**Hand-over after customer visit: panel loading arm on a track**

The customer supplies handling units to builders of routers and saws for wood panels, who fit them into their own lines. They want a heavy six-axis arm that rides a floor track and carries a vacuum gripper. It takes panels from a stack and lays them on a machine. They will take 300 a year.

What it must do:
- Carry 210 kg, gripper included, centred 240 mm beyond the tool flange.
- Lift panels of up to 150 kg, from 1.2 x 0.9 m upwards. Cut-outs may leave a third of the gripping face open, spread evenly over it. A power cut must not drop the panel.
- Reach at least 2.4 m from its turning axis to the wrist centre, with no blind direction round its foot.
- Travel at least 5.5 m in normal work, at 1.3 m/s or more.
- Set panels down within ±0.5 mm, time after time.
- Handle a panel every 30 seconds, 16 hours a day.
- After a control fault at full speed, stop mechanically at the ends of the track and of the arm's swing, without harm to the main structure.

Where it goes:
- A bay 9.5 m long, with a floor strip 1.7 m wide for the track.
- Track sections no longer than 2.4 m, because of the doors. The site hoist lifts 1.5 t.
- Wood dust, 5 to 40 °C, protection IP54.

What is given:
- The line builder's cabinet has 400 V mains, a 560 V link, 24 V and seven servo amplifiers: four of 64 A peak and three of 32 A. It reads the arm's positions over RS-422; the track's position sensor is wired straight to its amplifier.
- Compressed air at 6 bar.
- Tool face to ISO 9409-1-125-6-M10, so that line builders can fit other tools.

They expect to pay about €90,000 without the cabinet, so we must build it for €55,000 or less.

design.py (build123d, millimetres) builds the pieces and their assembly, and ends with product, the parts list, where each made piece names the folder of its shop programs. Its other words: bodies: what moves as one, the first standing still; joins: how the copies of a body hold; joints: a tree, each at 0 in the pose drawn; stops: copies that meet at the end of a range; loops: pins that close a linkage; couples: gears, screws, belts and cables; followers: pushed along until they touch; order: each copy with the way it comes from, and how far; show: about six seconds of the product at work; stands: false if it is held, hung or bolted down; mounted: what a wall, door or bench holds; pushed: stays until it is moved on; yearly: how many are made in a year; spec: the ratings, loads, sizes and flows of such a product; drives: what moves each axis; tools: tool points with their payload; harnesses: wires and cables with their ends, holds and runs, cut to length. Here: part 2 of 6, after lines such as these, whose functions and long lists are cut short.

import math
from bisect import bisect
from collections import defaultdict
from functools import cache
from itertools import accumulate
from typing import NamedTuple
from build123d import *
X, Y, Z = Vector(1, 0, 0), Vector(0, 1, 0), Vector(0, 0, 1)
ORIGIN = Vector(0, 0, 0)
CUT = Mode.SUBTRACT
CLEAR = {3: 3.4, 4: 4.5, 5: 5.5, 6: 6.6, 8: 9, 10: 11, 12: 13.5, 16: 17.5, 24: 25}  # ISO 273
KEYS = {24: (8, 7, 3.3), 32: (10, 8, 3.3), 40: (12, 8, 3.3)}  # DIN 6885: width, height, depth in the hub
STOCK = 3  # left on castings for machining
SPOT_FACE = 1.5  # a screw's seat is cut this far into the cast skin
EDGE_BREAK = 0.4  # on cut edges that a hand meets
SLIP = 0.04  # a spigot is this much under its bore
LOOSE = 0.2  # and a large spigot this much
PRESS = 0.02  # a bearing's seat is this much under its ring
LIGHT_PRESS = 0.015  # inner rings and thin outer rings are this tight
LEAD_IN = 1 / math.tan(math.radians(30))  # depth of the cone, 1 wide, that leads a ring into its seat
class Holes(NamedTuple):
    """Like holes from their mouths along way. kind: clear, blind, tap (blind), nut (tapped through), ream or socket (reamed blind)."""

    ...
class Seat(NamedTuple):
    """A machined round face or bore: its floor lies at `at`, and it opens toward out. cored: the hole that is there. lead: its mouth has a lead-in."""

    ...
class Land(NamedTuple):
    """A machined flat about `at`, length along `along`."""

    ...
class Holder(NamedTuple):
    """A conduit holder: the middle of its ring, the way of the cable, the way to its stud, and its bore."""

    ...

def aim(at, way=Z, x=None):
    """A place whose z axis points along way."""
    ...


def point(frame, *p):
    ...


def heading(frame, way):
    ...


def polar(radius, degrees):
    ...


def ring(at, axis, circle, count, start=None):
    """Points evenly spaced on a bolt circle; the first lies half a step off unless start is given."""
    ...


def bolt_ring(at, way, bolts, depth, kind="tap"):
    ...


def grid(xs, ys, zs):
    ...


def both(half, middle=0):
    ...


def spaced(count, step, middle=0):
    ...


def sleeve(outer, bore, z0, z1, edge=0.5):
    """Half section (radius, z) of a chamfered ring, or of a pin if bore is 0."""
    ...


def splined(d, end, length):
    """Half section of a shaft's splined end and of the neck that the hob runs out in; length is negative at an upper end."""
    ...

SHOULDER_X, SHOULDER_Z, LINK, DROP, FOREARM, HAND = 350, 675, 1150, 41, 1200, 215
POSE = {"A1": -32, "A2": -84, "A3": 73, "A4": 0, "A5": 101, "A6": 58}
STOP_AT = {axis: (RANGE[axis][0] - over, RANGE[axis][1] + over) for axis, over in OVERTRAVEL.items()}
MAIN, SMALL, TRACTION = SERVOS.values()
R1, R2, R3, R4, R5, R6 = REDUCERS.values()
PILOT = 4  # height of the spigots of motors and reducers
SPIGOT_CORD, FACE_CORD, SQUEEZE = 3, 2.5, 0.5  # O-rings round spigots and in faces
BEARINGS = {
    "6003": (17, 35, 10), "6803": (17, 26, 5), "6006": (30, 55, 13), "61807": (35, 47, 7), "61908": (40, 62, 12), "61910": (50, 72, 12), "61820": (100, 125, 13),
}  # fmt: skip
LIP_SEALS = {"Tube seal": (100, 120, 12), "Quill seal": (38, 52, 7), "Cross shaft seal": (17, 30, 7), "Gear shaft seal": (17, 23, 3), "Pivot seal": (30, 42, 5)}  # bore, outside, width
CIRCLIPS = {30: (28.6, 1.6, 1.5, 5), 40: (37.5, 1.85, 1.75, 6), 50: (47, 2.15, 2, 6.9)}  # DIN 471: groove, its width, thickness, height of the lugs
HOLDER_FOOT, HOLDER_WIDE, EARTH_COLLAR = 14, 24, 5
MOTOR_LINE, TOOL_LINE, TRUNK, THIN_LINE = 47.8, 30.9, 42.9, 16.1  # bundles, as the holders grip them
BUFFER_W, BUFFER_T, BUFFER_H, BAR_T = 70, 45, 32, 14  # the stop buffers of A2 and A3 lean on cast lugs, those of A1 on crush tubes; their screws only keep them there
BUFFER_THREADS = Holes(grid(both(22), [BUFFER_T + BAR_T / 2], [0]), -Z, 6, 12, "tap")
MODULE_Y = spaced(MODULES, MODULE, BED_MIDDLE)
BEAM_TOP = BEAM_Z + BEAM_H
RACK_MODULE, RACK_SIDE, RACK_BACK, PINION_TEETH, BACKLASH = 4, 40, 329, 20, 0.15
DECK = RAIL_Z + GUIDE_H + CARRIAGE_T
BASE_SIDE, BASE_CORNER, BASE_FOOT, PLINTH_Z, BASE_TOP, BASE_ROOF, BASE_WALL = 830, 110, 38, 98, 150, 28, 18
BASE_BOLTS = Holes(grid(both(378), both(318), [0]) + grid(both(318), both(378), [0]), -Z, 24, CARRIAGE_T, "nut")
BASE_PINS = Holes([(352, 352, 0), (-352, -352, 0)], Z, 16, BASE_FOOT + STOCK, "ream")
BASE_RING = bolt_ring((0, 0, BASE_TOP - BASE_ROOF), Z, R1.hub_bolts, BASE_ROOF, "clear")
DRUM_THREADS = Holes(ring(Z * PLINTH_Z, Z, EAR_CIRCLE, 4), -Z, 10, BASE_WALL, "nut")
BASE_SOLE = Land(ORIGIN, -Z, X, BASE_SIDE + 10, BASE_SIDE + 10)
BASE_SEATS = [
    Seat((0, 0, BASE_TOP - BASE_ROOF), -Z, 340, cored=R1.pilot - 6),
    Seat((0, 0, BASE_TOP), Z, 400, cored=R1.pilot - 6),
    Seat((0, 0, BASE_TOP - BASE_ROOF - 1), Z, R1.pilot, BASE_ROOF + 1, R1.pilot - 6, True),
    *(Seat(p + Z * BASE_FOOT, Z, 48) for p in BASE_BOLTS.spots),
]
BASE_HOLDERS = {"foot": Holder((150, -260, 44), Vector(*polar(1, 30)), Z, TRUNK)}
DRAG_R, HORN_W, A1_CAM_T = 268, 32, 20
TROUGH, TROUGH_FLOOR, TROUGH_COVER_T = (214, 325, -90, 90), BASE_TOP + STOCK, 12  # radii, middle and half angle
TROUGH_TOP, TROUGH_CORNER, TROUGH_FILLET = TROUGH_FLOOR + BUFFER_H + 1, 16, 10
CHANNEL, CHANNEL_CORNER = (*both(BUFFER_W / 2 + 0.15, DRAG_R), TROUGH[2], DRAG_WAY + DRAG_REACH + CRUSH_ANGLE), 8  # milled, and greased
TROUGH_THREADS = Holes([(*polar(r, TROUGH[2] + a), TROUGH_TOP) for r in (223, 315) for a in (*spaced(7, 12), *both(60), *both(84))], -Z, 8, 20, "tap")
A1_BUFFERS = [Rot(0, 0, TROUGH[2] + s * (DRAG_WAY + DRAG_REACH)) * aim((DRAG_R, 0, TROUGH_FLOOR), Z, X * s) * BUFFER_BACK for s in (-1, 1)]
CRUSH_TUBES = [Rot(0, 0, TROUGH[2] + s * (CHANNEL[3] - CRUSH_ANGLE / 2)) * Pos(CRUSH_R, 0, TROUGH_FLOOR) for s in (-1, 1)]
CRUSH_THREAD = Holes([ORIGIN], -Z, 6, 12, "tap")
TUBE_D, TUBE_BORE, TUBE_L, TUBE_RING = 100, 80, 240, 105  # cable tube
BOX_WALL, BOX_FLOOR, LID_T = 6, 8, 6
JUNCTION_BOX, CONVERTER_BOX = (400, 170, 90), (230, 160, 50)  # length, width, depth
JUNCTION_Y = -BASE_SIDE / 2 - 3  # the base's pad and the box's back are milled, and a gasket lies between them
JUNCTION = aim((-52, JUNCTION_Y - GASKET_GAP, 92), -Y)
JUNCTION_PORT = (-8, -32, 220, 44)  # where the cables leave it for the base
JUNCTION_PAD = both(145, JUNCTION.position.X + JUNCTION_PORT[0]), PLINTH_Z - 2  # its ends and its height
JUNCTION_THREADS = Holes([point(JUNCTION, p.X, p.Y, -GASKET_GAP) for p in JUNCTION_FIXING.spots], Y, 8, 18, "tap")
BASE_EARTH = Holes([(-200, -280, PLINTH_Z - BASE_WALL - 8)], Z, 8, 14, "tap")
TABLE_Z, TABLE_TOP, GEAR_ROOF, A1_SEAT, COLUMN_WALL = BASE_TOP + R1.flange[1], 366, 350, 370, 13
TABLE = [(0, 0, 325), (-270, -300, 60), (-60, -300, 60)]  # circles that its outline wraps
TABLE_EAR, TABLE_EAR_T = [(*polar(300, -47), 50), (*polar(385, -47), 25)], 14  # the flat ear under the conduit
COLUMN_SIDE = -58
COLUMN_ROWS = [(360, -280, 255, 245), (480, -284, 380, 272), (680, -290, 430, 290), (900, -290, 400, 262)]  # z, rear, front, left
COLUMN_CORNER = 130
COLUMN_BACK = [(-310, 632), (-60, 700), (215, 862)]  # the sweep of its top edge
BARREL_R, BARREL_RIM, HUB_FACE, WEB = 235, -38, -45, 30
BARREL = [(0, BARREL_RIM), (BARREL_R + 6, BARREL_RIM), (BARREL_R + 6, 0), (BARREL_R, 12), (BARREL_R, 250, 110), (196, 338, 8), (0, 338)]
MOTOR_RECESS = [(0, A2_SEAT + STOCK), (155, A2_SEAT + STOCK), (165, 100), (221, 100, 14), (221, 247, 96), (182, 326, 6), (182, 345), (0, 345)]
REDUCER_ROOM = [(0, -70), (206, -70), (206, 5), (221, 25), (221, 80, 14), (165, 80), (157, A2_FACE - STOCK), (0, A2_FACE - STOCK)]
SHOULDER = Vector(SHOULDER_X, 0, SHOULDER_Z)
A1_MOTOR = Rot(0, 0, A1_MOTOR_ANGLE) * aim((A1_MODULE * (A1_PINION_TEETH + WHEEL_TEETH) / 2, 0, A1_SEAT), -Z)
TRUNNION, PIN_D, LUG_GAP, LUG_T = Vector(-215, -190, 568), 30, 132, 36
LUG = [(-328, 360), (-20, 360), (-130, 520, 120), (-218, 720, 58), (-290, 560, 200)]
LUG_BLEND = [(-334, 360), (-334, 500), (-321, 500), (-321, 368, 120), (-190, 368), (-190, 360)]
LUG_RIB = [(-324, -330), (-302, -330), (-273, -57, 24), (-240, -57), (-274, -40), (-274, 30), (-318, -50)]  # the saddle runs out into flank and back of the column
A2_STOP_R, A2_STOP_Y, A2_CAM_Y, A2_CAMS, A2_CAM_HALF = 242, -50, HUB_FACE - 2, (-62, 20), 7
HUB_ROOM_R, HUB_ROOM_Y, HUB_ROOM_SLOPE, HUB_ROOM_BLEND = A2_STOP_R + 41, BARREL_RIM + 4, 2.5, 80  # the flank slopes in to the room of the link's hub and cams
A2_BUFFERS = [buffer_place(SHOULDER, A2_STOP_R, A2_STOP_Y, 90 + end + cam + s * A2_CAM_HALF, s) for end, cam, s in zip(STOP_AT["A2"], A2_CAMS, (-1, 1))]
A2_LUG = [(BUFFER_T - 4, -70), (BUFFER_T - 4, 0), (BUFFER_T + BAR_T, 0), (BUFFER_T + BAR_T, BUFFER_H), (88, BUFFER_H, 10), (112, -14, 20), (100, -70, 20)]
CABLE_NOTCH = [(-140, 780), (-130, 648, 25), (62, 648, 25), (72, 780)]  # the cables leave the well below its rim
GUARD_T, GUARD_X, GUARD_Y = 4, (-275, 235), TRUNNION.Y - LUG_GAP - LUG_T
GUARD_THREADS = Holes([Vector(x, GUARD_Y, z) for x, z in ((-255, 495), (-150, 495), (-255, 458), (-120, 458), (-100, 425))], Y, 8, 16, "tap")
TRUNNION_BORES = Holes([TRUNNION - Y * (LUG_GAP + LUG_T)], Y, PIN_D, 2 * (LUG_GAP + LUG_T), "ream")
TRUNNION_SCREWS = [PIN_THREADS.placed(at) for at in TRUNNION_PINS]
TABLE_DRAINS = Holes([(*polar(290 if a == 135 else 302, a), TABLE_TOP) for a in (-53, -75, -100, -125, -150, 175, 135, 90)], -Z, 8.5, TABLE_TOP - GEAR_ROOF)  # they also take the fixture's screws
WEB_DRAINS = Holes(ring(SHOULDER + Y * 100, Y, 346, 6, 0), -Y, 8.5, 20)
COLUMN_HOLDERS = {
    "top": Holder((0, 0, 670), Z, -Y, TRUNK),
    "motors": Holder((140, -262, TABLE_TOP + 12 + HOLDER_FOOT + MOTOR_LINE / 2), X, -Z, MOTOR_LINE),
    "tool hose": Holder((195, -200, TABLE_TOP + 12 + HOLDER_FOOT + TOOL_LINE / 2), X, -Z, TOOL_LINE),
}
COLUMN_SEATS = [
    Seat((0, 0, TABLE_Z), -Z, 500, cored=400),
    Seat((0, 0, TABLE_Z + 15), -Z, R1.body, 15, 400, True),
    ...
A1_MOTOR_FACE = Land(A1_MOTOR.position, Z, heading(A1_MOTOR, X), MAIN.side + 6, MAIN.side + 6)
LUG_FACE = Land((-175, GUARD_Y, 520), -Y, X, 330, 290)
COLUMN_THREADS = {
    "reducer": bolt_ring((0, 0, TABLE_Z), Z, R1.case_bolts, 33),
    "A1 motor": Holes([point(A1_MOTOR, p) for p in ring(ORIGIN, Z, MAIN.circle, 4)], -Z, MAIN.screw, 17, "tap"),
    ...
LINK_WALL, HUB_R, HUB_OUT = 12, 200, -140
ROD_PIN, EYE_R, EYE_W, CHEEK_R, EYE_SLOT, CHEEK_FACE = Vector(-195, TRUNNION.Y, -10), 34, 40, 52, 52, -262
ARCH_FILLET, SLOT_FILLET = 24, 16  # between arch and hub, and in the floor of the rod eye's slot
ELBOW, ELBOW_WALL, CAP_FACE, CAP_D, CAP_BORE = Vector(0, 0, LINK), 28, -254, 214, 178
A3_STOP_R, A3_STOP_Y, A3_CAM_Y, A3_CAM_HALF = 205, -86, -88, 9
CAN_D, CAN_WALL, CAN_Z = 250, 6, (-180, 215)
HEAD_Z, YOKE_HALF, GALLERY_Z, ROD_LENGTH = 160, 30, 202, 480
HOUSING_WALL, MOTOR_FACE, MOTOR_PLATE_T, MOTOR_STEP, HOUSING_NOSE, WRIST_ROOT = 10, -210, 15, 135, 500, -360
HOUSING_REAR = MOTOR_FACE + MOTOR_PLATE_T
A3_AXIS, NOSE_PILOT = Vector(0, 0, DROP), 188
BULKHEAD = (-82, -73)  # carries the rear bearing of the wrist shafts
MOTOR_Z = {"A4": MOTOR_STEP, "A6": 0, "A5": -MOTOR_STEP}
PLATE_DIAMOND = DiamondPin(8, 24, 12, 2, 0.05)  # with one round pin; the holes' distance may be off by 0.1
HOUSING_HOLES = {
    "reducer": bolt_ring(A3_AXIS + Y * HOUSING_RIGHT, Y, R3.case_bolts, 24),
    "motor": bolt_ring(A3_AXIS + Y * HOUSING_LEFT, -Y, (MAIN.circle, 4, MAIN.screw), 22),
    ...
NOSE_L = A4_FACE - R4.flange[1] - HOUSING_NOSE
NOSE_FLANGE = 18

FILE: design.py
NOSE_WAIST = [(97, NOSE_FLANGE), (97, 24), (95, 28), (95, NOSE_L - 28), (97, NOSE_L - 24), (97, NOSE_L - NOSE_FLANGE)]
NOSE_HOLLOW = [(R4.body / 2, NOSE_L - 36), (84, NOSE_L - 44), (84, 30), (R4.body / 2, 22)]
FOREARM_TUBE = [
    (81, -6), (NOSE_PILOT / 2 - 1, -6), ((NOSE_PILOT - LOOSE) / 2, -5), ((NOSE_PILOT - LOOSE) / 2, 0), (113, 0), (114, 1),
    (114, NOSE_FLANGE - EDGE_BREAK), (114 - EDGE_BREAK, NOSE_FLANGE), *NOSE_WAIST, (114 - EDGE_BREAK, NOSE_L - NOSE_FLANGE), (114, NOSE_L - NOSE_FLANGE + EDGE_BREAK),
    (114, NOSE_L - 1), (113, NOSE_L), (81, NOSE_L), (R4.body / 2, NOSE_L - 2), *NOSE_HOLLOW, (R4.body / 2, -5),
]  # fmt: skip
NOSE_HOLES = [bolt_ring((0, 0, NOSE_FLANGE), -Z, R4.case_bolts, NOSE_FLANGE, "clear"), bolt_ring((0, 0, NOSE_L - NOSE_FLANGE), Z, R4.case_bolts, NOSE_FLANGE, "clear")]
MOTOR_PLATE_SEATS = {axis: Seat((HOUSING_REAR, 0, z), -X, SMALL.spigot, MOTOR_PLATE_T, SMALL.spigot - 6, not z) for axis, z in MOTOR_Z.items()}
MOTOR_SLOT = SMALL.spigot + LOOSE  # the outer motors slide in slots to tension their belts
MOTOR_PLATE_THREADS = Holes([p for z in MOTOR_Z.values() for p in ring((MOTOR_FACE, 0, z), X, SMALL.circle, 4)], X, SMALL.screw, MOTOR_PLATE_T, "nut")
MOTOR_PLATE_DOWELS = Holes([Vector(p) - X * MOTOR_PLATE_T for p in HOUSING_HOLES["dowels"].spots], X, PLATE_DIAMOND.d, MOTOR_PLATE_T, "ream")

# ---------------------------------------------------------------- wrist drive train
# Three tubes run in ball bearings, clear of each other, and plug into the wrist, which comes off with its reducer's case screws.
# The A6 tube whirls at 5700 rpm and runs at 3700. Involute splines are named by the shaft's diameter.
SPLINE_MODULE, SPLINE_ANGLE = 0.8, 25  # the angle that the hobs have
SHAFT_D, CROSS_PIN, SPLINE_PLAY, NECK, HUB_SPLINE, PLUG_SPLINE = 17, 5, 0.06, 9, 14, 22
PULLEY_TEETH, BELT_PITCH, BELT_W, PULLEY_HUB, PULLEY_PIN = 48, 5, 25, 11, 6  # HTD 5M
PULLEY_D, PULLEY_W = PULLEY_TEETH * BELT_PITCH / math.pi - 1.14, BELT_W + 4
PULLEY_L, BELT_LINE = PULLEY_HUB + PULLEY_W, PULLEY_HUB + PULLEY_W / 2
BELT_BACK, BELT_SPARE, ROLLER_D, ROLLER_L, ROLLER_GRIP, ROLLER_THROW = 1.7, 10, 32, 28, 21, 5
ROLLER_AT, ROLLER_OFF = 100, {"A5": 20, "A6": 21}  # from the cross shafts; an eccentric roller takes up or gives 3 mm of each belt in the wrist
MITRE_MODULE, MITRE_TEETH, MITRE_FACE, MITRE_TOE, MITRE_BACK, MITRE_PIN, MITRE_HUB = 2.5, 24, 11, 23.5, 48, 40, 40
PULLEY_X = {"A5": HOUSING_REAR + 1, "A4": HOUSING_REAR + PULLEY_W + 3}  # their rear faces
MOTOR_SPLINE, MOTOR_PULLEY_WEB = PULLEY_X["A5"] - MOTOR_FACE, 6
SHAFT_END_THREAD = Holes([Z * SMALL.reach], -Z, 8, 19, "tap")
CROSS_X = {"A5": -275, "A6": -250}  # from the wrist centre
A5_TUBE_CLIP = PULLEY_X["A4"] + BEARINGS["61908"][2]  # the bearing's inner ring lies between this circlip and the A5 pulley's hub
LONG_SHAFTS = {"A4": (50, 43, A5_TUBE_CLIP + 4, 750), "A5": (40, 33, PULLEY_X["A5"], 737), "A6": (28, 22, -188, 705)}  # outside, bore, from, to
TUBE_SPLINES = {"A4": (HUB_SPLINE, PLUG_SPLINE), "A5": (HUB_SPLINE, 0), "A6": (0, 0)}  # lengths at the rear and the front end, outside
TUBE_SOCKETS = {"A4": (0, 0), "A5": (0, 19), "A6": (24, 19)}  # and inside
SOCKET_RELIEF = 6.5  # behind each inner spline. The A6 tube is pinned to its gear shaft, and floats 2.5 or more each way on the motor's shaft
A4_CLIP = BULKHEAD[0] + BEARINGS["61910"][2]
QUILL_D, QUILL_COLLAR, QUILL_L = 68, 6, CROSS_X["A5"] - MITRE_BACK - WRIST_ROOT - PILOT  # the gear shafts' housing, behind which the A4 reducer's pilot stands
QUILL_SHOULDER, QUILL_RING = QUILL_L - BEARINGS["6006"][2], 13
QUILL_HOUSING = [
    (27, 0), (39, 0), (39.5, 0.5), (39.5, QUILL_COLLAR), *(((QUILL_D - SLIP) / 2, z) for z in (QUILL_COLLAR, QUILL_L - 1)), (33, QUILL_L), (28, QUILL_L),
    *(((BEARINGS["6006"][1] - PRESS) / 2, z) for z in (QUILL_L - 0.5, QUILL_SHOULDER)), (24, QUILL_SHOULDER), (24, 9), (26, 9), (26, 2),
]  # fmt: skip
GEAR_SHAFT_D, GEAR_BODY_D, GEAR_SEAT_D, GEAR_SHAFT_BORE = 35, LIP_SEALS["Quill seal"][0], 30, 19
A5_TAIL, A5_STEADY, A5_GEAR, A5_CLIP = -485, -442, CROSS_X["A5"] - MITRE_BACK, CROSS_X["A5"] - MITRE_TOE  # along the A5 gear shaft, from the wrist centre
A5_STEP, A5_TIP, A5_SPLINE = A5_GEAR - BEARINGS["6006"][2], A5_CLIP + 4.5, 15
A5_SEAT_START, A5_SHOULDER, A5_SEAT_END = A5_TAIL + PLUG_SPLINE + NECK, A5_STEADY + BEARINGS["61807"][2], A5_TIP - A5_SPLINE - NECK
A5_GEAR_SHAFT = [
    (13.5, A5_TAIL), *splined(GEAR_SHAFT_D, A5_TAIL, PLUG_SPLINE), (17.4, A5_SEAT_START), (GEAR_SHAFT_D / 2, A5_SEAT_START + 0.5), (GEAR_SHAFT_D / 2, A5_SHOULDER),
    (GEAR_BODY_D / 2 - 0.3, A5_SHOULDER), (GEAR_BODY_D / 2, A5_SHOULDER + 0.3), (GEAR_BODY_D / 2, A5_STEP - 3), (GEAR_BODY_D / 2 - 1, A5_STEP),
    (GEAR_SEAT_D / 2, A5_STEP), (GEAR_SEAT_D / 2, A5_SEAT_END - 0.5), (14.9, A5_SEAT_END), *splined(GEAR_SEAT_D, A5_TIP, -A5_SPLINE), (12, A5_TIP), (11.5, A5_TIP - 1), (11.5, A5_TIP - 4),
    (GEAR_SHAFT_BORE / 2, A5_TIP - 4), (GEAR_SHAFT_BORE / 2, A5_TAIL + 6), (11.5, A5_TAIL + 6), (11.5, A5_TAIL + 5), *(((BEARINGS["6803"][1] - LIGHT_PRESS) / 2, A5_TAIL + z) for z in (5, 0.5)),
]  # fmt: skip
HEAD_L = PLUG_SPLINE + NECK + 2  # a solid shaft's splined head, up to its shoulder
HEAD_PIN = PLUG_SPLINE / 2 - HEAD_L  # the cross pin that locates the A6 tube
A6_GEAR = CROSS_X["A6"] + MITRE_BACK

# ---------------------------------------------------------------- wrist, from its centre
SIDES, FLANK = {"A5": 1, "A6": -1}, {"A5": 140, "A6": 108}
SWING_HALF, FORK, WRIST_RIM, A5_FACE, SUPPORT_Y = MITRE_BACK, (-52, 116), 15, 114, -62
SWING_LEFT = A5_FACE - R5.flange[1]  # the A5 reducer's case is screwed to the swing here, and its carrier to the fork
WRIST_OUTLINE = [(0, 0, 102), (-270, 0, 82)]
GEAR_ROOM, GEAR_ROOM_Y, GEAR_WAY = [(-313, 56, 16), (-262, 72, 30), (-226, 70, 12), (-202, 40, 10)], (-25, 56), 74  # its upper half
SWING_R, SWING_NECK, SWING_BUFFER_D, SWING_BUFFER_L, SWING_BUFFER_AT = 97, 114, 32, 15, 131
SWING_ENDS = [Rot(0, angle, 0) * Pos(0, 0, -math.copysign(SWING_R + SWING_BUFFER_L, angle)) for angle in STOP_AT["A5"]]
SWING_BUFFERS = [Holes([point(at, X * SWING_BUFFER_AT)], heading(at, Z * s), 8, 13, "tap") for at, s in zip(SWING_ENDS, (1, -1))]
CARTRIDGE_D, CARTRIDGE_L, CARTRIDGE_NOSE, CARTRIDGE_COLLAR, CARTRIDGE_RING, RING_SEAT = 100, 48, 68, 29.5, -5, (35 - PRESS) / 2
LONGER = {axis: flank - FLANK["A6"] for axis, flank in FLANK.items()}  # the left cartridge has a longer nose
CARTRIDGE_BOLTS = (84, 4, 6)
CARTRIDGE_HOLES = bolt_ring(ORIGIN, -Z, CARTRIDGE_BOLTS, 0).passing(CARTRIDGE_L, (11, 9))
INPUT_D, INPUT_FLANGE, INPUT_FLANGE_T, INPUT_BOLTS = 46, 104, 8, (94, 4, 5)  # the pulley shaft's housing, in the A5 reducer's carrier
INPUT_Z = (-30, SWING_HALF + LONGER["A5"] + CARTRIDGE_L - A5_FACE)
INPUT_HOUSING = [
    (18, INPUT_Z[0]), (22, INPUT_Z[0]), *(((INPUT_D - SLIP) / 2, z) for z in (INPUT_Z[0] + 1, 0)), *sleeve(INPUT_FLANGE, 0, 0, INPUT_FLANGE_T)[:4],
    (23, INPUT_FLANGE_T), (23, INPUT_Z[1] - 1), (22, INPUT_Z[1]), (18, INPUT_Z[1]), (RING_SEAT, INPUT_Z[1] - 0.5), (RING_SEAT, INPUT_Z[1] - 10),
    (15, INPUT_Z[1] - 10), (15, INPUT_Z[0] + 10), (RING_SEAT, INPUT_Z[0] + 10), (RING_SEAT, INPUT_Z[0] + 0.5),
]  # fmt: skip
INPUT_THREADS = bolt_ring(ORIGIN, -Z, INPUT_BOLTS, 12)
HEADED_SHAFTS = {  # length and place of the cross pin, from the head's shoulder
    "Pulley shaft": (INPUT_Z[1] - INPUT_Z[0] + PULLEY_L, INPUT_Z[1] - INPUT_Z[0] + PULLEY_PIN),
    "A6 gear shaft": (A6_GEAR + BEARINGS["6003"][2] - A5_TAIL, CROSS_X["A6"] + MITRE_PIN - A5_TAIL),
}
COVER_H, COVER_WALL, COVER_RIM = 36, 4, 6
COVER_SPOTS = [(95, 0), (-345, 0), *((x, s * z) for x, z in ((58, 75), (-25, 93.5), (-150, 84), (-275, 75)) for s in (-1, 1))]
COVER_HOLES = Holes([(x, z, COVER_RIM) for x, z in COVER_SPOTS], -Z, CLEAR[5], COVER_RIM, sink=(10, SPOT_FACE))
WRIST_ROLLERS = {a: Holes([(CROSS_X[a] + ROLLER_AT + ROLLER_THROW, s * FLANK[a], ROLLER_OFF[a])], Y * -s, 6, 16, "tap") for a, s in SIDES.items()}
WRIST_FLANKS = [Land((-100, s * FLANK[a], 0), Y * s, X, 514, 214) for a, s in SIDES.items()]
WRIST_VENTS = [  # they join the belts' wells, and take the fixture's screws
    Holes(grid((CROSS_X["A5"], -215), [s * (SWING_HALF + LONGER[a] + STOCK)], both(59)), Y * -s, 8.5, 68) for a, s in SIDES.items()
]
CARRIER_SEAT = Seat(Y * A5_FACE, -Y, R5.hub + 10, cored=INPUT_FLANGE + 6)
NOSE_BEARING_SEAT = Seat(X * (A6_GEAR + BEARINGS["6003"][2]), -X, 2 * RING_SEAT, 8, 28)
WRIST_SEATS = [
    Seat(Y * SUPPORT_Y, -Y, BEARINGS["61820"][1] - PRESS, 14, 116, True),
    *(Seat((CROSS_X[a], s * (SWING_HALF + LONGER[a]), 0), Y * s, CARTRIDGE_D + 4, cored=CARTRIDGE_NOSE - 6) for a, s in SIDES.items()),
    *(Seat((CROSS_X[a], s * (SWING_HALF + LONGER[a] - 26), 0), Y * s, CARTRIDGE_NOSE, 26, CARTRIDGE_NOSE - 6, True) for a, s in SIDES.items()),
    Seat(X * WRIST_ROOT, -X, 196, cored=QUILL_D - 6),
    Seat(X * (WRIST_ROOT + PILOT + QUILL_COLLAR), -X, R4.pilot, PILOT + QUILL_COLLAR, QUILL_D - 6, True),
    Seat(X * (A5_GEAR + 2), -X, QUILL_D, QUILL_L - QUILL_COLLAR + 2, QUILL_D - 6, True),
]
WRIST_HOLES = {
    "root": bolt_ring(X * WRIST_ROOT, X, R4.hub_bolts, 30),
    "carrier": bolt_ring(Y * A5_FACE, -Y, R5.hub_bolts, 0).passing(FLANK["A5"] - A5_FACE, (20, 13)),
    **{a: bolt_ring((CROSS_X[a], s * (SWING_HALF + LONGER[a]), 0), Y * -s, CARTRIDGE_BOLTS, 14) for a, s in SIDES.items()},
    **{f"{a} cover": Holes([(x, s * FLANK[a], z) for x, z in COVER_SPOTS], Y * -s, 5, 13, "tap") for a, s in SIDES.items()},
}
TOOL_FLANGE_T = 20
A6_FACE = HAND - TOOL_FLANGE_T
SWING_NOSE = A6_FACE - R6.flange[1]
SWING_ROOM_Y = (-32, 30)  # every blind thread round this oil room keeps a floor of 5 or more
SWING_FIXTURE = [  # for the fixture's screws
    Holes(grid([102], [1 - SWING_HALF], both(85)), Y, 8.5, SWING_HALF + SWING_LEFT - 7),
    Holes([Vector(-121, 44, 0)], Y, 8.5, 12),
]
SWING_SEATS = [
    Seat(Y * SWING_LEFT, Y, 2 * SWING_NECK - 1, cored=R5.body - 6),
    Seat(Y * (A5_FACE - R5.length - 1), Y, R5.body, R5.length - R5.flange[1] + 1, R5.body - 6, True),
    Seat(Y * -SWING_HALF, -Y, CARTRIDGE_D + 12, cored=CARTRIDGE_NOSE - 6),
    Seat(Y * (26 - SWING_HALF), -Y, CARTRIDGE_NOSE, 26, CARTRIDGE_NOSE - 6, True),
    Seat(X * SWING_NOSE, X, R6.across + 8, cored=R6.body - 6),
    Seat(X * (A6_FACE - R6.length - 1), X, R6.body, R6.length - R6.flange[1] + 1, R6.body - 6, True),
]
SWING_HOLES = {
    "case": bolt_ring(Y * SWING_LEFT, -Y, R5.case_bolts, 19),
    "cartridge": bolt_ring(Y * -SWING_HALF, Y, CARTRIDGE_BOLTS, 14),
    "reducer": bolt_ring(X * SWING_NOSE, -X, R6.case_bolts, 20),
}
BRACKET_X, BRACKET_T = A6_FACE - R6.flange[0], 8  # the hose bracket lies under two of the reducer's screws
BRACKET_REACH = 200  # as the coil unwinds, the hose turns back between the clamp and the tool flange
BRACKET = [(-70, -26), (-70, 26), (-100, 26, 10), (-BRACKET_REACH - 14, 14, 10), (-BRACKET_REACH - 14, -14, 10), (-100, -26, 10)]
BRACKET_SCREWS, A6_SCREWS = (SWING_HOLES["reducer"]._replace(spots=[p for p in SWING_HOLES["reducer"].spots if (p.Y < -80) == under]) for under in (True, False))
BRACKET_HOLES = Holes([(BRACKET_X, p.Y, p.Z) for p in BRACKET_SCREWS.spots], X, CLEAR[8], BRACKET_T)
SWING_HOLDERS = {"swing": Holder((BRACKET_X + BRACKET_T + HOLDER_FOOT + TOOL_LINE / 2, -BRACKET_REACH, 0), Vector(0, 0.8, -0.6), -X, TOOL_LINE)}
BRACKET_THREAD = SWING_HOLDERS["swing"].thread._replace(depth=BRACKET_T, kind="nut")
TOOL_FLANGE_D, TOOL_BORE = 160, 80  # ISO 9409-1-125-6-M10, with its centring bore of 80 H7
TOOL_FLANGE = sleeve(TOOL_FLANGE_D, TOOL_BORE, 0, TOOL_FLANGE_T, 1)  # its face is z = 0
TOOL_THREADS = Holes(ring(ORIGIN, Z, 125, 6), Z, 10, TOOL_FLANGE_T, "nut")
TOOL_DOWEL = Holes([(62.5, 0, 0)], Z, 10, 11, "socket")
TOOL_FIXING = bolt_ring(Z * TOOL_FLANGE_T, Z, R6.hub_bolts, 0).passing(TOOL_FLANGE_T, (15, 9))

# ---------------------------------------------------------------- zeroing cartridges and oil plugs
# Each cartridge reaches through its link; a gauge pushes its feeler into a notch in the next link when the axis stands at its zeroing place:
# track 0, A1 35, A2 -90, A3 90, and A4 to A6 0.
FEELER, NOTCH_AT, EAR_L = 36, 39, 31
A6_EAR, POST_R = Vector(0, *polar(1, 45)), 296
ZEROING = {
    axis: Holes([Vector(at)], way, 8, 7, "nut" if axis == "track" else "tap")
    for axis, (at, way) in {
        "track": ((RACK_BACK - 13, -440, BEAM_TOP + RACK_SIDE + NOTCH_AT - DECK), -Z),
        "A1": ((*polar(POST_R, -35), TABLE_TOP + 6), -Z),
        "A2": (SHOULDER + point(Rot(0, A2_CAMS[1], 0), A2_STOP_R + 16, A2_CAM_Y + NOTCH_AT, 0), -Y),
        "A3": (A3_AXIS + Vector(0, A3_CAM_Y + NOTCH_AT, -A3_STOP_R - 26), -Y),
        "A4": ((WRIST_ROOT - R4.flange[0] + NOTCH_AT, 0, -107), -X),
        "A5": ((130, FLANK["A5"], 0), -Y),
        "A6": (X * (HAND - TOOL_FLANGE_T / 2) + A6_EAR * (TOOL_FLANGE_D / 2 + NOTCH_AT), -A6_EAR),
    }.items()
}
FEELER_HOLES = {axis: Holes(seat.spots, seat.way, 5, FEELER - 3) for axis, seat in ZEROING.items()}
GAUGE_WELL = Seat(ZEROING["track"].spots[0], Z, 22, -ZEROING["track"].spots[0].Z)
NOTCH_FRAMES = {"track": Pos(0, -MODULE_Y[0], DECK), "A2": Pos(-SHOULDER), "A3": Pos(ELBOW - A3_AXIS), "A4": aim(X * WRIST_ROOT, X).inverse(), "A5": Location(), "A6": Rot(0, 90, 0) * Pos(-HAND, 0, 0)}
NOTCHES = {axis: Holes([point(at, ZEROING[axis].spots[0] + ZEROING[axis].way * NOTCH_AT)], heading(at, ZEROING[axis].way), 4, 0.5, "blind") for axis, at in NOTCH_FRAMES.items()}
POST_THREAD = Holes([(0, POST_R, PLINTH_Z + 12)], -Z, 12, 36, "nut")
POST_L = ZEROING["A1"].spots[0].Z - NOTCH_AT - POST_THREAD.spots[0][2]
POST_NECK, RELIEF = 9.4, 4  # the thread's undercut, DIN 76
ZEROING_POST = [(0, -22), (5, -22), (6, -21), (6, -RELIEF), (POST_NECK / 2, -RELIEF), (POST_NECK / 2, 0), (9.5, 0), (10, 0.5), (10, POST_L - 1), (9, POST_L), (0, POST_L)]
NOTCHES["A1"] = Holes([Z * POST_L], -Z, 4, 0.5, "blind")
# The reducers come filled and sealed. The A1 wheel and the mitre gears in wrist and swing run in oil; each room has a plug to fill and one to drain it.
OIL_RING, OIL_BOSS = (22, 18.2, 1.5), 36  # each plug seals by a copper ring, DIN 7603 A, on a milled face
OIL_PLUGS = {
    casting: [Holes([at], way, 18, depth, "nut", fine=1.5) for at, way, depth in plugs]
    for casting, plugs in {
        "column": [((*polar(170, -40), TABLE_TOP), -Z, TABLE_TOP - GEAR_ROOF), ((0, 246, TABLE_Z + 26), -Y, 48)],
        "wrist": [((-244, -10, 93 * s), Z * -s, 24) for s in (1, -1)],
        "swing": [((50, 0, (SWING_R + 2) * s), Z * -s, 16) for s in (1, -1)],
    }.items()
}
OIL_FACES = {casting: [Seat(plug.spots[0], -plug.way, 28 if casting == "column" else OIL_BOSS + 4) for plug in plugs] for casting, plugs in OIL_PLUGS.items()}

# ---------------------------------------------------------------- gripper, from the tool flange
ADAPTER_H, ADAPTER_T, CENTRE_PLATE = 90, 15, (640, 340, 12)
ADAPTER = [(72, -ADAPTER_H), (104, -ADAPTER_H), (105, -89), (105, -73), (104, -72), (83, -72), (80, -69), (80, -1), (79, 0), *(((TOOL_BORE - SLIP) / 2, z) for z in (0, 4)), (39, 5), (20, 5), (20, -ADAPTER_T), (72, -ADAPTER_T)]
ADAPTER_DOWEL = TOOL_DOWEL._replace(way=-Z, depth=10)
ADAPTER_THREADS = Holes(ring(Z * -ADAPTER_H, Z, 186, 4), Z, 10, 18, "nut")
SPAR_L, SPAR_W, SPAR_H, SPAR_Y = 1060, 40, 80, 110  # slot 8 profile
SLOT_LIP, SLOT_DEEP = 4.5, 12.2
SPAR_TOP = -ADAPTER_H - CENTRE_PLATE[2]
BAR_X, BAR_L, BAR_W, BAR_H, BAR_WALL, BAR_ROOF, BAR_CAP_T, FOAM_T = 460, 740, 120, 66, 4, 12, 10, 20
SADDLE = (110, 340, 20)
BAR_TOP = SPAR_TOP - SPAR_H - SADDLE[2]
PLATE_HOLES = Holes(grid((*both(90), *both(190)), both(SPAR_Y), [-ADAPTER_H]), -Z, CLEAR[8], CENTRE_PLATE[2])
SADDLE_HOLES = Holes(grid(both(35), both(SPAR_Y), [0]), Z, CLEAR[8], SADDLE[2], sink=(15, 11))
BAR_THREADS = Holes(grid(both(35), both(152), [0]), -Z, 8, BAR_ROOF, "nut")
BAR_PORTS = [(x, z) for x in both(BAR_W / 2 - 8) for z in (-8, 8 - BAR_H)]
BAR_END_THREADS = [Holes([(x, s * BAR_L / 2, z) for x, z in BAR_PORTS], Y * -s, 5, 14, "tap") for s in (-1, 1)]
SUCTION_HOLES = Holes(grid(spaced(3, 36), spaced(18, 40), [-BAR_H]), Z, 0.8, BAR_WALL)  # restrictors: an open cell leaks 4 l/min, and a bar keeps its vacuum with half of them open
FOAM_CELL = (28, 32, 6)
EJECTOR, EJECTOR_Y, EJECTOR_RING = (70, 150, 80), 275, 26
AIR_FEET = grid(both(26), both(60), [0])
EJECTOR_THREADS = Holes([p + Y * y for y in both(EJECTOR_Y) for p in AIR_FEET], -Z, 6, BAR_ROOF, "nut")
VACUUM_PORTS = Holes(grid([0], both(EJECTOR_Y), [0]), -Z, 20, BAR_ROOF)
BLOW_PORT, FITTING_H = Holes([(0, -185, 0)], -Z, 10, BAR_ROOF, "nut", fine=1), 22  # the valve block reads the vacuum and lets the panel go through it
VALVE, VALVE_X = (90, 150, 60), 260
GRIPPER_HOLDERS = {"hand": Holder((0, 140, THIN_LINE / 2 + HOLDER_FOOT - ADAPTER_H), X, -Z, THIN_LINE)}
HAND_THREAD = GRIPPER_HOLDERS["hand"].thread._replace(depth=CENTRE_PLATE[2], kind="nut")
VALVE_THREADS = Holes([p + Vector(VALVE_X, 0, -ADAPTER_H) for p in AIR_FEET], -Z, 6, CENTRE_PLATE[2], "nut")

# ---------------------------------------------------------------- resolver converter
BOARD, BOARD_AT, STANDOFF_H = (190, 80, 1.6), (0, -22), 10
BOARD_SPOTS = [(x, y) for x in both(90) for y in both(35)]
BOARD_THREADS = Holes([(x + BOARD_AT[0], y + BOARD_AT[1], BOX_FLOOR) for x, y in BOARD_SPOTS], -Z, 3, BOX_FLOOR, "nut")
CHANNEL_X, SOCKET_Y = spaced(7, 24), 31
GLAND_THREADS = Holes(grid(CHANNEL_X, [CONVERTER_BOX[1] / 2], [25]), -Y, 12, BOX_WALL + 2, "nut", fine=1.5)

# ---------------------------------------------------------------- the links' frames, as the robot stands
CAR = Pos(0, 0, DECK)
COL = CAR * Rot(0, 0, 90 + POSE["A1"])
LNK = COL * Pos(SHOULDER) * Rot(0, 90 + POSE["A2"], 0)
ARM = LNK * Pos(ELBOW) * Rot(0, POSE["A3"] - 90, 0) * Pos(-A3_AXIS)
WRI = ARM * Pos(FOREARM, 0, 0) * Rot(POSE["A4"], 0, 0)
SWI = WRI * Rot(0, POSE["A5"], 0)
GRI = SWI * Pos(HAND, 0, 0) * Rot(0, -90, 0) * Rot(0, 0, -POSE["A6"])
ROD_LINE = point(LNK, ROD_PIN) - point(COL, TRUNNION)
BAL = aim(point(COL, TRUNNION), ROD_LINE, Z)
ROD = BAL * Pos(0, 0, ROD_LINE.length - ROD_LENGTH)


# ================================================================ lofted skins
def cross_section(x, y0, y1, z0, z1, n, mid, slope, side):
    """The outline across X at x: y0 to y1 wide at height mid, z0 to z1 high. n: 2 an ellipse, 3 full, 6 nearly square; (above, below) if they differ. Both halves lean in from mid by slope, the draft."""
    y, half, edges = (y0 + y1) / 2, (y1 - y0) / 2, []
    for high, power in zip((z1 - mid, z0 - mid), n if isinstance(n, tuple) else (n, n)):
        if abs(high) < 1e-6:
            edges.append(Edge.make_line((x, y1, mid), (x, y0, mid)))
            continue
        lean = min(slope * abs(high), 0.6 * half)
        turns = [k * math.pi / 400 for k in range(401)]
        rise = [abs(math.sin(t)) ** (2 / power) if 0 < k < 400 else 0 for k, t in enumerate(turns)]
        fine = [Vector(x, y + (half - lean * r) * math.copysign(abs(math.cos(t)) ** (2 / power), math.cos(t)), mid + high * r) for t, r in zip(turns, rise)]
        run = [0, *accumulate((b - a).length for a, b in zip(fine, fine[1:]))]
        spots = [(bisect(run, s := run[-1] * k / 12) - 1, s) for k in range(1, 12)]
        points = [fine[0], *(fine[i] + (fine[i + 1] - fine[i]) * ((s - run[i]) / (run[i + 1] - run[i])) for i, s in spots), fine[-1]]
        ways = [Vector(0, -lean, way * high).normalized() * (run[-1] / 12) for way in (1, -1)]
        edges.append(Edge.make_spline(points, ways, parameters=list(range(13)), scale=False))
    return Wire([edges[side < 0], Edge.make_line((x, y0, mid), (x, y1, mid))] if side else edges)


def rounded(s, depth, how):
    """Rows that close the end s over depth: a "dome", a barrel about "y" or "z" (which narrows at its tip, for draft), or "flat" with an edge of that radius."""
    x, y0, y1, z0, z1, n, mid = s
    y, out = (y0 + y1) / 2, []
    for f in (0.12, 0.2, 0.3, 0.4, 0.5, 0.6, 0.7, 0.8, 0.87, 0.93, 0.97, 0.99, 1):
        fy, fz = {"dome": (f, f), "y": (1, f), "z": (f, 1 - (1 - f) ** 4 * 1.3), "flat": (1, 1)}[how]
        edge = abs(depth) * (1 - f) * (how == "flat")
        out.append((x + depth * (1 - math.sqrt(1 - f * f)), y + (y0 - y) * fy + edge, y + (y1 - y) * fy - edge, mid + (z0 - mid) * fz + edge, mid + (z1 - mid) * fz - edge, n, mid))
    return out


def even(rows):
    """Rows at even steps, on curves that pass through the given ones and never overshoot them: a loft through uneven sections bulges."""
    flat = [(*r[:5], *(r[5] if isinstance(r[5], tuple) else (r[5], r[5])), r[6]) for r in rows]
    steps = [math.hypot(b[0] - a[0], max(abs(v - u) for u, v in zip(a[1:5], b[1:5]))) for a, b in zip(flat, flat[1:])]
    rates = [[(v - u) / h for u, v in zip(a, b)] for a, b, h in zip(flat, flat[1:], steps)]
    slopes = [rates[0], *([2 * p * q / (p + q) if p * q > 0 else 0 for p, q in zip(a, b)] for a, b in zip(rates, rates[1:])), rates[-1]]
    out, count = [], min(max(round(sum(steps) / 15), 20), 40)
    for i in range(count):
        s, k = i * sum(steps) / (count - 1), 0
        while k < len(steps) - 1 and s > steps[k]:
            s, k = s - steps[k], k + 1
        t, h = s / steps[k], steps[k]
        r = [(1 + 2 * t) * (1 - t) ** 2 * a + t * (1 - t) ** 2 * h * p + t * t * (3 - 2 * t) * b + t * t * (t - 1) * h * q for a, b, p, q in zip(flat[k], flat[k + 1], slopes[k], slopes[k + 1])]
        out.append((*r[:5], (r[5], r[6]), r[7]))
    return out


def laid(rows, wall, start, end, past):
    rows = [(*r[:5], r[5] if len(r) > 5 else 2.5, r[6] if len(r) > 6 else (r[3] + r[4]) / 2) for r in rows]
    if wall:
        slope = lambda k, i: (rows[min(k + 1, len(rows) - 1)][i] - rows[max(k - 1, 0)][i]) / (rows[min(k + 1, len(rows) - 1)][0] - rows[max(k - 1, 0)][0])
        rows = [(r[0], *(r[i] + wall * math.hypot(1, slope(k, i)) * (1 if i % 2 else -1) for i in range(1, 5)), *r[5:]) for k, r in enumerate(rows)]
    for way, how in ((1, start), (-1, end)):
        first, rest = (rows[0], rows[1:]) if way > 0 else (rows[-1], rows[-2::-1])
        first = (first[0] + way * (wall if how else -past * bool(wall)), *first[1:])
        rows = ((rounded(first, way * max(how[0] - wall, 1), how[1]) if how else [first]) + rest)[::way]
    return even(rows)


def body(rows, wall=0.0, start=None, end=None, side=0, past=1.0, draft=1.5, at=Plane.XY):
    """A smooth solid along X through rows (x, y0, y1, z0, z1, n, mid); n and mid may be left off; mid = z0 (a flat bottom) is for solid bodies with square or dome ends only.
    start, end: (depth, "dome", "y", "z" or "flat") closes that end inside the first or last x, round or with an edge radius, and the next row lies further in than depth; None cuts it square and leaves it open.
    With wall: the room inside, which runs past an open end. side: 1 or -1 gives only what lies above or below mid; a room then reaches 1 past it, so that a half shell is the one less the other. at: where X, Y and Z lie."""
    rows = [(*r[:6], r[6] - side * bool(wall)) for r in laid(rows, wall, start, end, past)]
    near = [(rows[max(k - 1, 0)], rows[min(k + 1, len(rows) - 1)]) for k in range(len(rows))]
    steep = [min(math.hypot(1, max(abs(b[1] - a[1]), abs(b[2] - a[2])) / (b[0] - a[0])), 4) for a, b in near]
    return Solid.make_loft([at * cross_section(*r, math.tan(math.radians(draft)) * s, side) for r, s in zip(rows, steep)])


# ================================================================ features that many pieces share
def outline(corners):
    """A sketch through corners (u, v), rounded where a corner has a third number."""
    with BuildSketch() as sketch:
        Polygon(*[c[:2] for c in corners], align=None)
        for u, v, radius in (c for c in corners if len(c) > 2):
            fillet(sketch.vertices().sort_by_distance((u, v, 0))[0], radius)
    return sketch.sketch

def wrapped(circles, grow=0):
    """The sketch inside a band drawn anticlockwise round circles (u, v, radius)."""
    normals = []
    for (u, v, r), (p, q, s) in zip(circles, circles[1:] + circles[:1]):
        normals.append(math.degrees(math.atan2(q - v, p - u) - math.acos((r - s) / math.hypot(p - u, q - v))))
    with BuildSketch() as sketch:
        with BuildLine():
            arcs = [CenterArc((u, v), r + grow, normals[k - 1], (normals[k] - normals[k - 1]) % 360) for k, (u, v, r) in enumerate(circles)]
            for arc, following in zip(arcs, arcs[1:] + arcs[:1]):
                Line(arc @ 1, following @ 0)
        make_face()
    return sketch.sketch


def sector(inner, outer, middle, half):
    """The sketch of a piece of a ring, half degrees to each side of middle."""
    with BuildSketch() as sketch:
        with BuildLine():
            arcs = [CenterArc((0, 0), r, middle - half, 2 * half) for r in (inner, outer)]
            for end in (0, 1):
                Line(arcs[0] @ end, arcs[1] @ end)
        make_face()
    return sketch.sketch


def prism(sketch, plane, start, end, mode=Mode.ADD):
    extrude(plane.offset(start) * sketch, amount=end - start, dir=plane.z_dir, mode=mode)


def turned(profile, at=Location(), mode=Mode.ADD):
    """Revolves a half section (radius, z) about the z axis of at."""
    revolve(at * (Plane.XZ * outline(profile)), Axis(at.position, heading(at, Z)), mode=mode)


def boss(d, at, way, length, mode=Mode.ADD):
    with Locations(aim(at, way)):
        Cylinder(d / 2, length, align=(Align.CENTER, Align.CENTER, Align.MIN), mode=mode)


def band(bore, outer, z0, z1, mode=Mode.ADD):
    turned([(bore / 2, z0), (outer / 2, z0), (outer / 2, z1), (bore / 2, z1)], mode=mode)


def block(xs, ys, zs, mode=Mode.ADD):
    with Locations((min(xs), min(ys), min(zs))):
        Box(abs(xs[1] - xs[0]), abs(ys[1] - ys[0]), abs(zs[1] - zs[0]), align=Align.MIN, mode=mode)


def revolved(profile):
    with BuildPart() as piece:
        turned(profile)
    return piece.part


def drill(*patterns):
    """Cuts hole patterns. A blind thread's core hole goes three pitches deeper and ends in the drill's point."""
    for holes in patterns:
        r, depth = holes.d / 2, holes.depth
        mouth = [(holes.sink[0] / 2, 0), (holes.sink[0] / 2, holes.sink[1]), (r, holes.sink[1])] if holes.sink else [(r, 0)]
        floor = {"blind": [(0, depth + 0.6 * r)], "socket": [(r - 0.15, depth), (0, depth + 0.6 * (r - 0.15))]}.get(holes.kind, [(0, depth)])
        if holes.kind == "tap":
            core, deeper = (holes.d - holes.pitch) / 2, depth + 3 * holes.pitch
            floor = [(core, depth), (core, deeper), (0, deeper + 0.6 * core)]
        tool = revolved([(0, 0), *mouth, (r, depth), *floor])
        with Locations(*[aim(p, holes.way) for p in holes.spots]):
            add(tool, mode=CUT)


def break_edges(piece, axis=Axis.Z, size=EDGE_BREAK):
    """Chamfers the outlines of the two faces that end a piece along axis."""
    ends = piece.faces().filter_by(axis).sort_by(axis)
    chamfer(ends[0].outer_wire().edges() + ends[-1].outer_wire().edges(), size)


def break_rims(sheet, thickness):
    """Chamfers both edges of the cut faces of a folded sheet."""
    across = sheet.edges().filter_by(lambda edge: abs(edge.length - thickness) < 0.01)
    rims = sheet.faces().filter_by(lambda face: any(edge in across for edge in face.edges()))
    chamfer([edge for edge in rims.edges() if edge not in across], EDGE_BREAK)


def machine(*faces):
    """Cuts seats and lands."""
    for face in faces:
        if isinstance(face, Seat):
            r, depth = face.d / 2, face.depth
            mouth = [(r, depth - LEAD_IN), (r + 1, depth)] if face.lead else [(r, depth)]
            turned([(0, 0), (r, 0), *mouth, (0, depth)], aim(face.at, face.out), CUT)
        else:
            with Locations(aim(face.at, face.out, face.along)):
                Box(face.length, face.width, face.depth, align=(Align.CENTER, Align.CENTER, Align.MIN), mode=CUT)


def keyway(shaft, z0, z1):
    """A hub's keyway to DIN 6885, toward +x."""
    width, _, depth = KEYS[shaft]
    block((0, shaft / 2 + depth), both(width / 2), (z0, z1), CUT)


def key(shaft, z0, z1):
    """The key that a bought shaft comes with."""
    width, _, depth = KEYS[shaft]
    block((0, shaft / 2 + depth - 0.3), both(width / 2 - 0.01), (z0, z1))


def folded(line, thickness):
    """The section of a sheet bent along its middle line, with an inner radius of one and a half thicknesses."""
    with BuildSketch() as sketch:
        with BuildLine():
            FilletPolyline(*line, radius=2 * thickness)
            offset(amount=thickness / 2)
        make_face()
        for end, before in ((line[0], line[1]), (line[-1], line[-2])):
            with Locations(Location(end, math.degrees(math.atan2(end[1] - before[1], end[0] - before[0])))):
                Rectangle(thickness, 2 * thickness, align=(Align.MIN, Align.CENTER), mode=CUT)
    return sketch.sketch


def tooth_angle(module, pitch_r, r):
    """Half the angle, in radians, that an involute tooth of 20 degrees takes at radius r."""
    pressure = math.radians(20)
    there = math.acos(min(pitch_r * math.cos(pressure) / r, 1))
    return (math.pi * module / 2 - BACKLASH) / (2 * pitch_r) + math.tan(pressure) - pressure - math.tan(there) + there


def cut_teeth(module, teeth, z0, z1):
    """Cuts the gaps of a spur gear, with the root curve that a hob leaves; a tooth points along +x."""
    pitch_r = module * teeth / 2
    root, tip = pitch_r - 1.25 * module, pitch_r + 1.1 * module
    corner = 0.31 * module + BACKLASH / 2
    flank = [(math.hypot(root, s), math.degrees(math.atan(s / root) - (s - corner) / pitch_r)) for s in (k * module for k in (0, 0.6, 1.2, 1.9, 2.6))]
    flank += [(r, 180 / teeth - math.degrees(tooth_angle(module, pitch_r, r))) for r in (pitch_r + module * k for k in (-0.55, -0.3, 0, 0.35, 0.7, 1.1))]
    with BuildSketch() as gap:
        with BuildLine():
            for side in (-1, 1):
                Spline(*[polar(r, side * a) for r, a in flank])
            for r, a in (flank[0], (tip, flank[-1][1])):
                ThreePointArc(polar(r, -a), (r, 0), polar(r, a))
        make_face()
    with BuildSketch() as gaps:
        with PolarLocations(0, teeth, 180 / teeth):
            add(gap.sketch)
    prism(gaps.sketch, Plane.XY, z0, z1, CUT)


def cut_spline(d, z0, z1, inside=False):
    """Cuts the gaps of a shaft's spline, or the bore and spaces of a hub's; a tooth of the shaft points along +x."""
    prism(spline_section(d) if inside else spline_gaps(d), Plane.XY, z0, z1, CUT)


def spline_teeth(d):
    """The number of teeth, and the profile shift that puts their tips 0.1 under the shaft's surface."""
    modules = (d - 0.2) / SPLINE_MODULE - 2
    return round(modules), (modules - round(modules)) / 2


def spline_flank(d, heights, play):
    """Radius and half the angle of a spline's tooth, at heights over the shaft's surface."""
    (teeth, shift), pressure = spline_teeth(d), math.radians(SPLINE_ANGLE)
    half = (math.pi / 2 + 2 * shift * math.tan(pressure) - play / SPLINE_MODULE) / teeth + math.tan(pressure) - pressure
    there = [math.acos(min(teeth * SPLINE_MODULE * math.cos(pressure) / (d + 2 * h), 1)) for h in heights]
    return [(d / 2 + h, math.degrees(half - math.tan(a) + a)) for h, a in zip(heights, there)]


def arc_tooth(flank):
    with BuildSketch() as tooth:
        with BuildLine():
            sides = [ThreePointArc(*[polar(r, side * a) for r, a in flank]) for side in (-1, 1)]
            for end in (0, 1):
                Line(sides[0] @ end, sides[1] @ end)
        make_face()
    return tooth.sketch


def spline_gaps(d):
    teeth, _ = spline_teeth(d)
    gap = arc_tooth([(r, 180 / teeth - a) for r, a in spline_flank(d, (-1.9, -0.9, 0.05), SPLINE_PLAY)])
    with BuildSketch() as gaps:
        with PolarLocations(0, teeth, 180 / teeth):
            add(gap)
    return gaps.sketch


def spline_section(d):
    space = arc_tooth(spline_flank(d, (-1.1, -0.5, 0.05), 0))
    with BuildSketch() as section:
        Circle(d / 2 - 1)
        with PolarLocations(0, spline_teeth(d)[0]):
            add(space)
    return section.sketch


def clip_groove(d, z):
    """Floor, mouth and ends of a circlip's groove that begins at z."""
    return CIRCLIPS[d][0], d, z, z + CIRCLIPS[d][1]


def ring_groove(d, z):
    """Floor, mouth and ends of the groove for an O-ring round a spigot."""
    return d - 2 * (SPIGOT_CORD - SQUEEZE), d, *both(0.65 * SPIGOT_CORD, z)


def buffer_threads(places):
    return BUFFER_THREADS._replace(spots=[point(at, p) for at in places for p in BUFFER_THREADS.spots], way=heading(places[0], -Z))


def zeroing_holes(*axes):
    return [holes[axis] for axis in axes for holes in (ZEROING, FEELER_HOLES)]


def face_groove(bore, z):
    """The groove of an O-ring in a face at z."""
    band(bore - 1, bore + 2 * FACE_CORD + 0.6, *both(FACE_CORD - SQUEEZE, z), CUT)


def pads(patterns, depth):
    for holes in patterns:
        boss(holes.d + 14, holes.spots[0], holes.way, depth)


def oil_bosses(casting):
    for face in OIL_FACES[casting]:
        boss(OIL_BOSS, Vector(face.at) + face.out * STOCK, -face.out, 14)


def holder_bosses(holders, depth):
    for holder in holders.values():
        boss(30, holder.seat, holder.foot, depth)


# ================================================================ the arm's castings
def channel_outline(inset=0):
    """The channel of the A1 stop, or a line so far inside it."""
    inner, outer, middle, half = CHANNEL
    with BuildSketch() as channel:
        add(sector(inner + inset, outer - inset, middle, half))
        if inset:
            with PolarLocations(DRAG_R, 2, middle - half, 4 * half):
                Rectangle(2 * BUFFER_W, 2 * inset, mode=CUT)
        if inset < CHANNEL_CORNER:
            fillet(vertices(), CHANNEL_CORNER - inset)
    return channel.sketch


@cache
def base_casting():
    foot = BASE_FOOT + STOCK
    with BuildPart() as base:
        with BuildSketch(Plane.XY.offset(-STOCK)):
            RectangleRounded(BASE_SIDE, BASE_SIDE, BASE_CORNER)
        extrude(amount=foot + STOCK)
        with BuildSketch(Plane.XY.offset(foot)):
            RectangleRounded(BASE_SIDE - 6, BASE_SIDE - 6, 300)
        extrude(amount=PLINTH_Z - foot, taper=10)
        fillet(base.edges().group_by(Axis.Z)[-1], 12)
        turned([(0, foot), (TROUGH[1], foot), (TROUGH[1], PLINTH_Z), (300, PLINTH_Z, 2 * TROUGH_CORNER), (190, BASE_TOP + STOCK), (0, BASE_TOP + STOCK)])
        block(JUNCTION_PAD[0], (JUNCTION_Y - STOCK, -365), (0, JUNCTION_PAD[1]))  # pad for the junction box
        with BuildSketch(Plane.XY.offset(foot)):
            add(sector(*TROUGH))
            fillet(vertices(), TROUGH_CORNER)
        extrude(amount=TROUGH_TOP + STOCK - foot)
        fillet(base.edges(Select.NEW), TROUGH_FILLET)
        prism(channel_outline(STOCK), Plane.XY, TROUGH_FLOOR, TROUGH_TOP + STOCK, CUT)
        for middle in spaced(5, 35, TROUGH[2]):  # pockets under the channel, with ribs between them
            prism(sector(*CHANNEL[:2], middle, 15.5), Plane.XY, 0, TROUGH_FLOOR - 20, CUT)
        with Locations(*A1_BUFFERS):
            Box(BUFFER_W + 2, BUFFER_T + BAR_T, 2 * BUFFER_H, align=(Align.CENTER, Align.MIN, Align.MIN), mode=CUT)
        pads([POST_THREAD], 14)
        with BuildSketch(Plane.XY.offset(-STOCK)):  # open underneath
            RectangleRounded(784, 784, 282)
        extrude(amount=PLINTH_Z - BASE_WALL + STOCK, taper=4, mode=CUT)
        roof = BASE_TOP - BASE_ROOF - STOCK
        turned([(0, 76), (300, 76), (212, roof), (R1.pilot / 2 - STOCK, roof), (R1.pilot / 2 - STOCK, 160), (0, 160)], mode=CUT)
        with BuildSketch(Plane(JUNCTION).offset(STOCK)):
            with Locations((JUNCTION_PORT[0], JUNCTION_PORT[1] - 4)):
                SlotOverall(JUNCTION_PORT[2], JUNCTION_PORT[3] + 8)
        extrude(amount=-56, mode=CUT)
        holder_bosses(BASE_HOLDERS, 50)
        pads([BASE_EARTH], 12)
    return base.part


def make_base():
    with BuildPart() as base:
        add(base_casting())
        machine(BASE_SOLE, *BASE_SEATS)
        split(bisect_by=Plane.XY.offset(TROUGH_TOP), keep=Keep.BOTTOM)
        split(bisect_by=Plane.XZ.offset(-JUNCTION_Y), keep=Keep.BOTTOM)
        prism(channel_outline(), Plane.XY, TROUGH_FLOOR, TROUGH_TOP, CUT)
        drill(TROUGH_THREADS, buffer_threads(A1_BUFFERS), *map(CRUSH_THREAD.placed, CRUSH_TUBES), POST_THREAD, BASE_EARTH)
        drill(BASE_BOLTS.passing(BASE_FOOT), BASE_PINS, BASE_RING, DRUM_THREADS, JUNCTION_THREADS, BASE_HOLDERS["foot"].thread)
    return base.part


def column_trunk(wall=0):
    """The column's body behind the shoulder barrel; with wall, the well inside it."""
    with BuildPart() as trunk:
        for z, rear, front, left in COLUMN_ROWS:
            with BuildSketch(Plane.XY.offset(z)):
                rear, front, right, left = rear + wall, front - wall, COLUMN_SIDE + wall, left - wall
                add(outline([(rear, right, 30 - wall), (front, right, 70 - wall), (front, left, COLUMN_CORNER - wall), (rear, left, COLUMN_CORNER - wall)]))
        loft()
        rim, floor = HUB_ROOM_R + wall, HUB_ROOM_Y + wall
        turned([(0, 0), (rim, 0, HUB_ROOM_BLEND), (rim + 40 * HUB_ROOM_SLOPE, 40), (0, 40)], aim(SHOULDER + Y * floor, -Y), CUT)
        if wall:
            turned(BARREL, aim(SHOULDER, Y, -X), CUT)
            block(both(500), both(500), (0, TABLE_TOP), CUT)
    return trunk.part


@cache
def column_casting():
    with BuildPart() as lug:
        prism(outline(LUG), Plane.XZ, -TRUNNION.Y + LUG_GAP, STOCK - GUARD_Y)
        fillet([edge for edge in lug.edges().filter_by(Axis.Y, reverse=True) if edge.center().Z > TABLE_TOP], 9)
    with BuildPart() as column:
        prism(wrapped(TABLE), Plane.XY, TABLE_Z, TABLE_TOP)
        fillet(column.edges().group_by(Axis.Z)[-1], 5)
        prism(wrapped(TABLE_EAR), Plane.XY, TABLE_Z, TABLE_Z + TABLE_EAR_T)
        add(column_trunk())
        with BuildSketch(Plane.XZ):
            with BuildLine():
                ThreePointArc(*COLUMN_BACK)
                Polyline(COLUMN_BACK[2], (460, 800), (460, 950), (COLUMN_BACK[0][0], 950), COLUMN_BACK[0])
            make_face()
        extrude(amount=400, both=True, mode=CUT)
        turned(BARREL, aim(SHOULDER, Y, -X))
        with BuildSketch(Plane(SHOULDER + Vector(0, 25, BARREL_R + 1))):  # a flat that it stands on in the fixture
            RectangleRounded(90, 110, 12)
        extrude(amount=-10)
        boss(200, SHOULDER + Z * (BARREL_R + 1), Z, 10, CUT)
        for at in A2_BUFFERS:
            prism(outline(A2_LUG), Plane(at * Plane.YZ.location), *both(BUFFER_W / 2))
        boss(50, point(A2_BUFFERS[0], 22, 87, BUFFER_H - 2), Y, 60)  # the upper lug ends in a round lobe
        pads([ZEROING["A2"]], EAR_L - 1)
        prism(sector(BARREL_R, A2_STOP_R + 16, -A2_CAMS[1], 2.4), Plane.XZ.shift_origin(SHOULDER), -ZEROING["A2"].spots[0].Y, -BARREL_RIM)
        add(column_trunk(COLUMN_WALL), mode=CUT)
        prism(outline(CABLE_NOTCH), Plane.XZ, -320, -240, CUT)
        turned(MOTOR_RECESS, aim(SHOULDER, Y), CUT)
        turned(REDUCER_ROOM, aim(SHOULDER, Y), CUT)
        boss(R2.pilot - 2 * STOCK, SHOULDER, Y, 150, CUT)
        # the counterbalance hangs between a lug and a boss, over a scooped saddle
        add(lug.part)
        prism(outline(LUG_BLEND), Plane.YZ, -291, -278)
        boss(110, TRUNNION + Y * LUG_GAP, Y, LUG_T)
        prism(outline(LUG_RIB), Plane.XY, TABLE_TOP - 6, 415)
        boss(CAN_D + 18, TRUNNION, (*polar(1, 210)[:1], 0, polar(1, 210)[1]), 202, CUT)
        boss(CAN_D + 18, TRUNNION, (*polar(1, 203)[:1], 0, polar(1, 203)[1]), 230, CUT)
        with BuildSketch(Plane(A1_MOTOR).offset(-STOCK)):
            RectangleRounded(MAIN.side + 4, MAIN.side + 4, 24)
        extrude(amount=10)
        # underneath: gear room, bolt ring and lightening
        prism(wrapped(TABLE, -COLUMN_WALL), Plane.XY, TABLE_Z, GEAR_ROOF, CUT)
        band(400, 486, TABLE_Z - STOCK, GEAR_ROOF)
        for spot in COLUMN_THREADS["A1 motor"].spots:
            boss(26, spot, -Z, 30)
        boss(TUBE_D + 4, Z * BASE_TOP, Z, TUBE_L, CUT)
        boss(MAIN.spigot - 2 * STOCK, A1_MOTOR.position + Z * 4, -Z, 24, CUT)
        with BuildSketch(Plane.XZ.offset(10)):  # cable window
            with Locations((85, 408)):
                SlotOverall(150, 70)
        extrude(amount=60, mode=CUT)
        boss(80, SHOULDER + Vector(-190, 205, 0), -X, 60, CUT)
        for spot in COLUMN_THREADS["box"].spots:
            boss(34, spot, -Y, 34)
        holder_bosses(COLUMN_HOLDERS, 24)
        pads([ZEROING["A1"]], 12)
        drain = OIL_FACES["column"][1]
        boss(32, drain.at, drain.out, 90, CUT)
        oil_bosses("column")
    return column.part


def make_column():
    with BuildPart() as column:
        add(column_casting())
        machine(*COLUMN_SEATS, A1_MOTOR_FACE, LUG_FACE, *OIL_FACES["column"])
        drill(*COLUMN_THREADS.values(), buffer_threads(A2_BUFFERS), GUARD_THREADS, TRUNNION_BORES, *TRUNNION_SCREWS, TABLE_DRAINS, WEB_DRAINS)
        drill(*(h.thread for h in COLUMN_HOLDERS.values()), *zeroing_holes("A1", "A2"), *OIL_PLUGS["column"])
    return column.part


def arch_fillet(arch):
    """The fillet along the arch's foot on the hub."""
    axis, r = arch.arc_center + Y * HUB_OUT, arch.radius
    toe, back = r - ARCH_FILLET - 1, r + 4
    section = outline([(toe, -4), (back, -4), (back, ARCH_FILLET + 1), (r, ARCH_FILLET + 1), (r, 0, ARCH_FILLET), (toe, 0)])
    with BuildPart() as blend:
        revolve(aim(axis, -Y, arch @ 1 - arch.arc_center) * (Plane.XZ * section), Axis(axis, -Y), math.degrees(arch.length / r))
    return blend.part
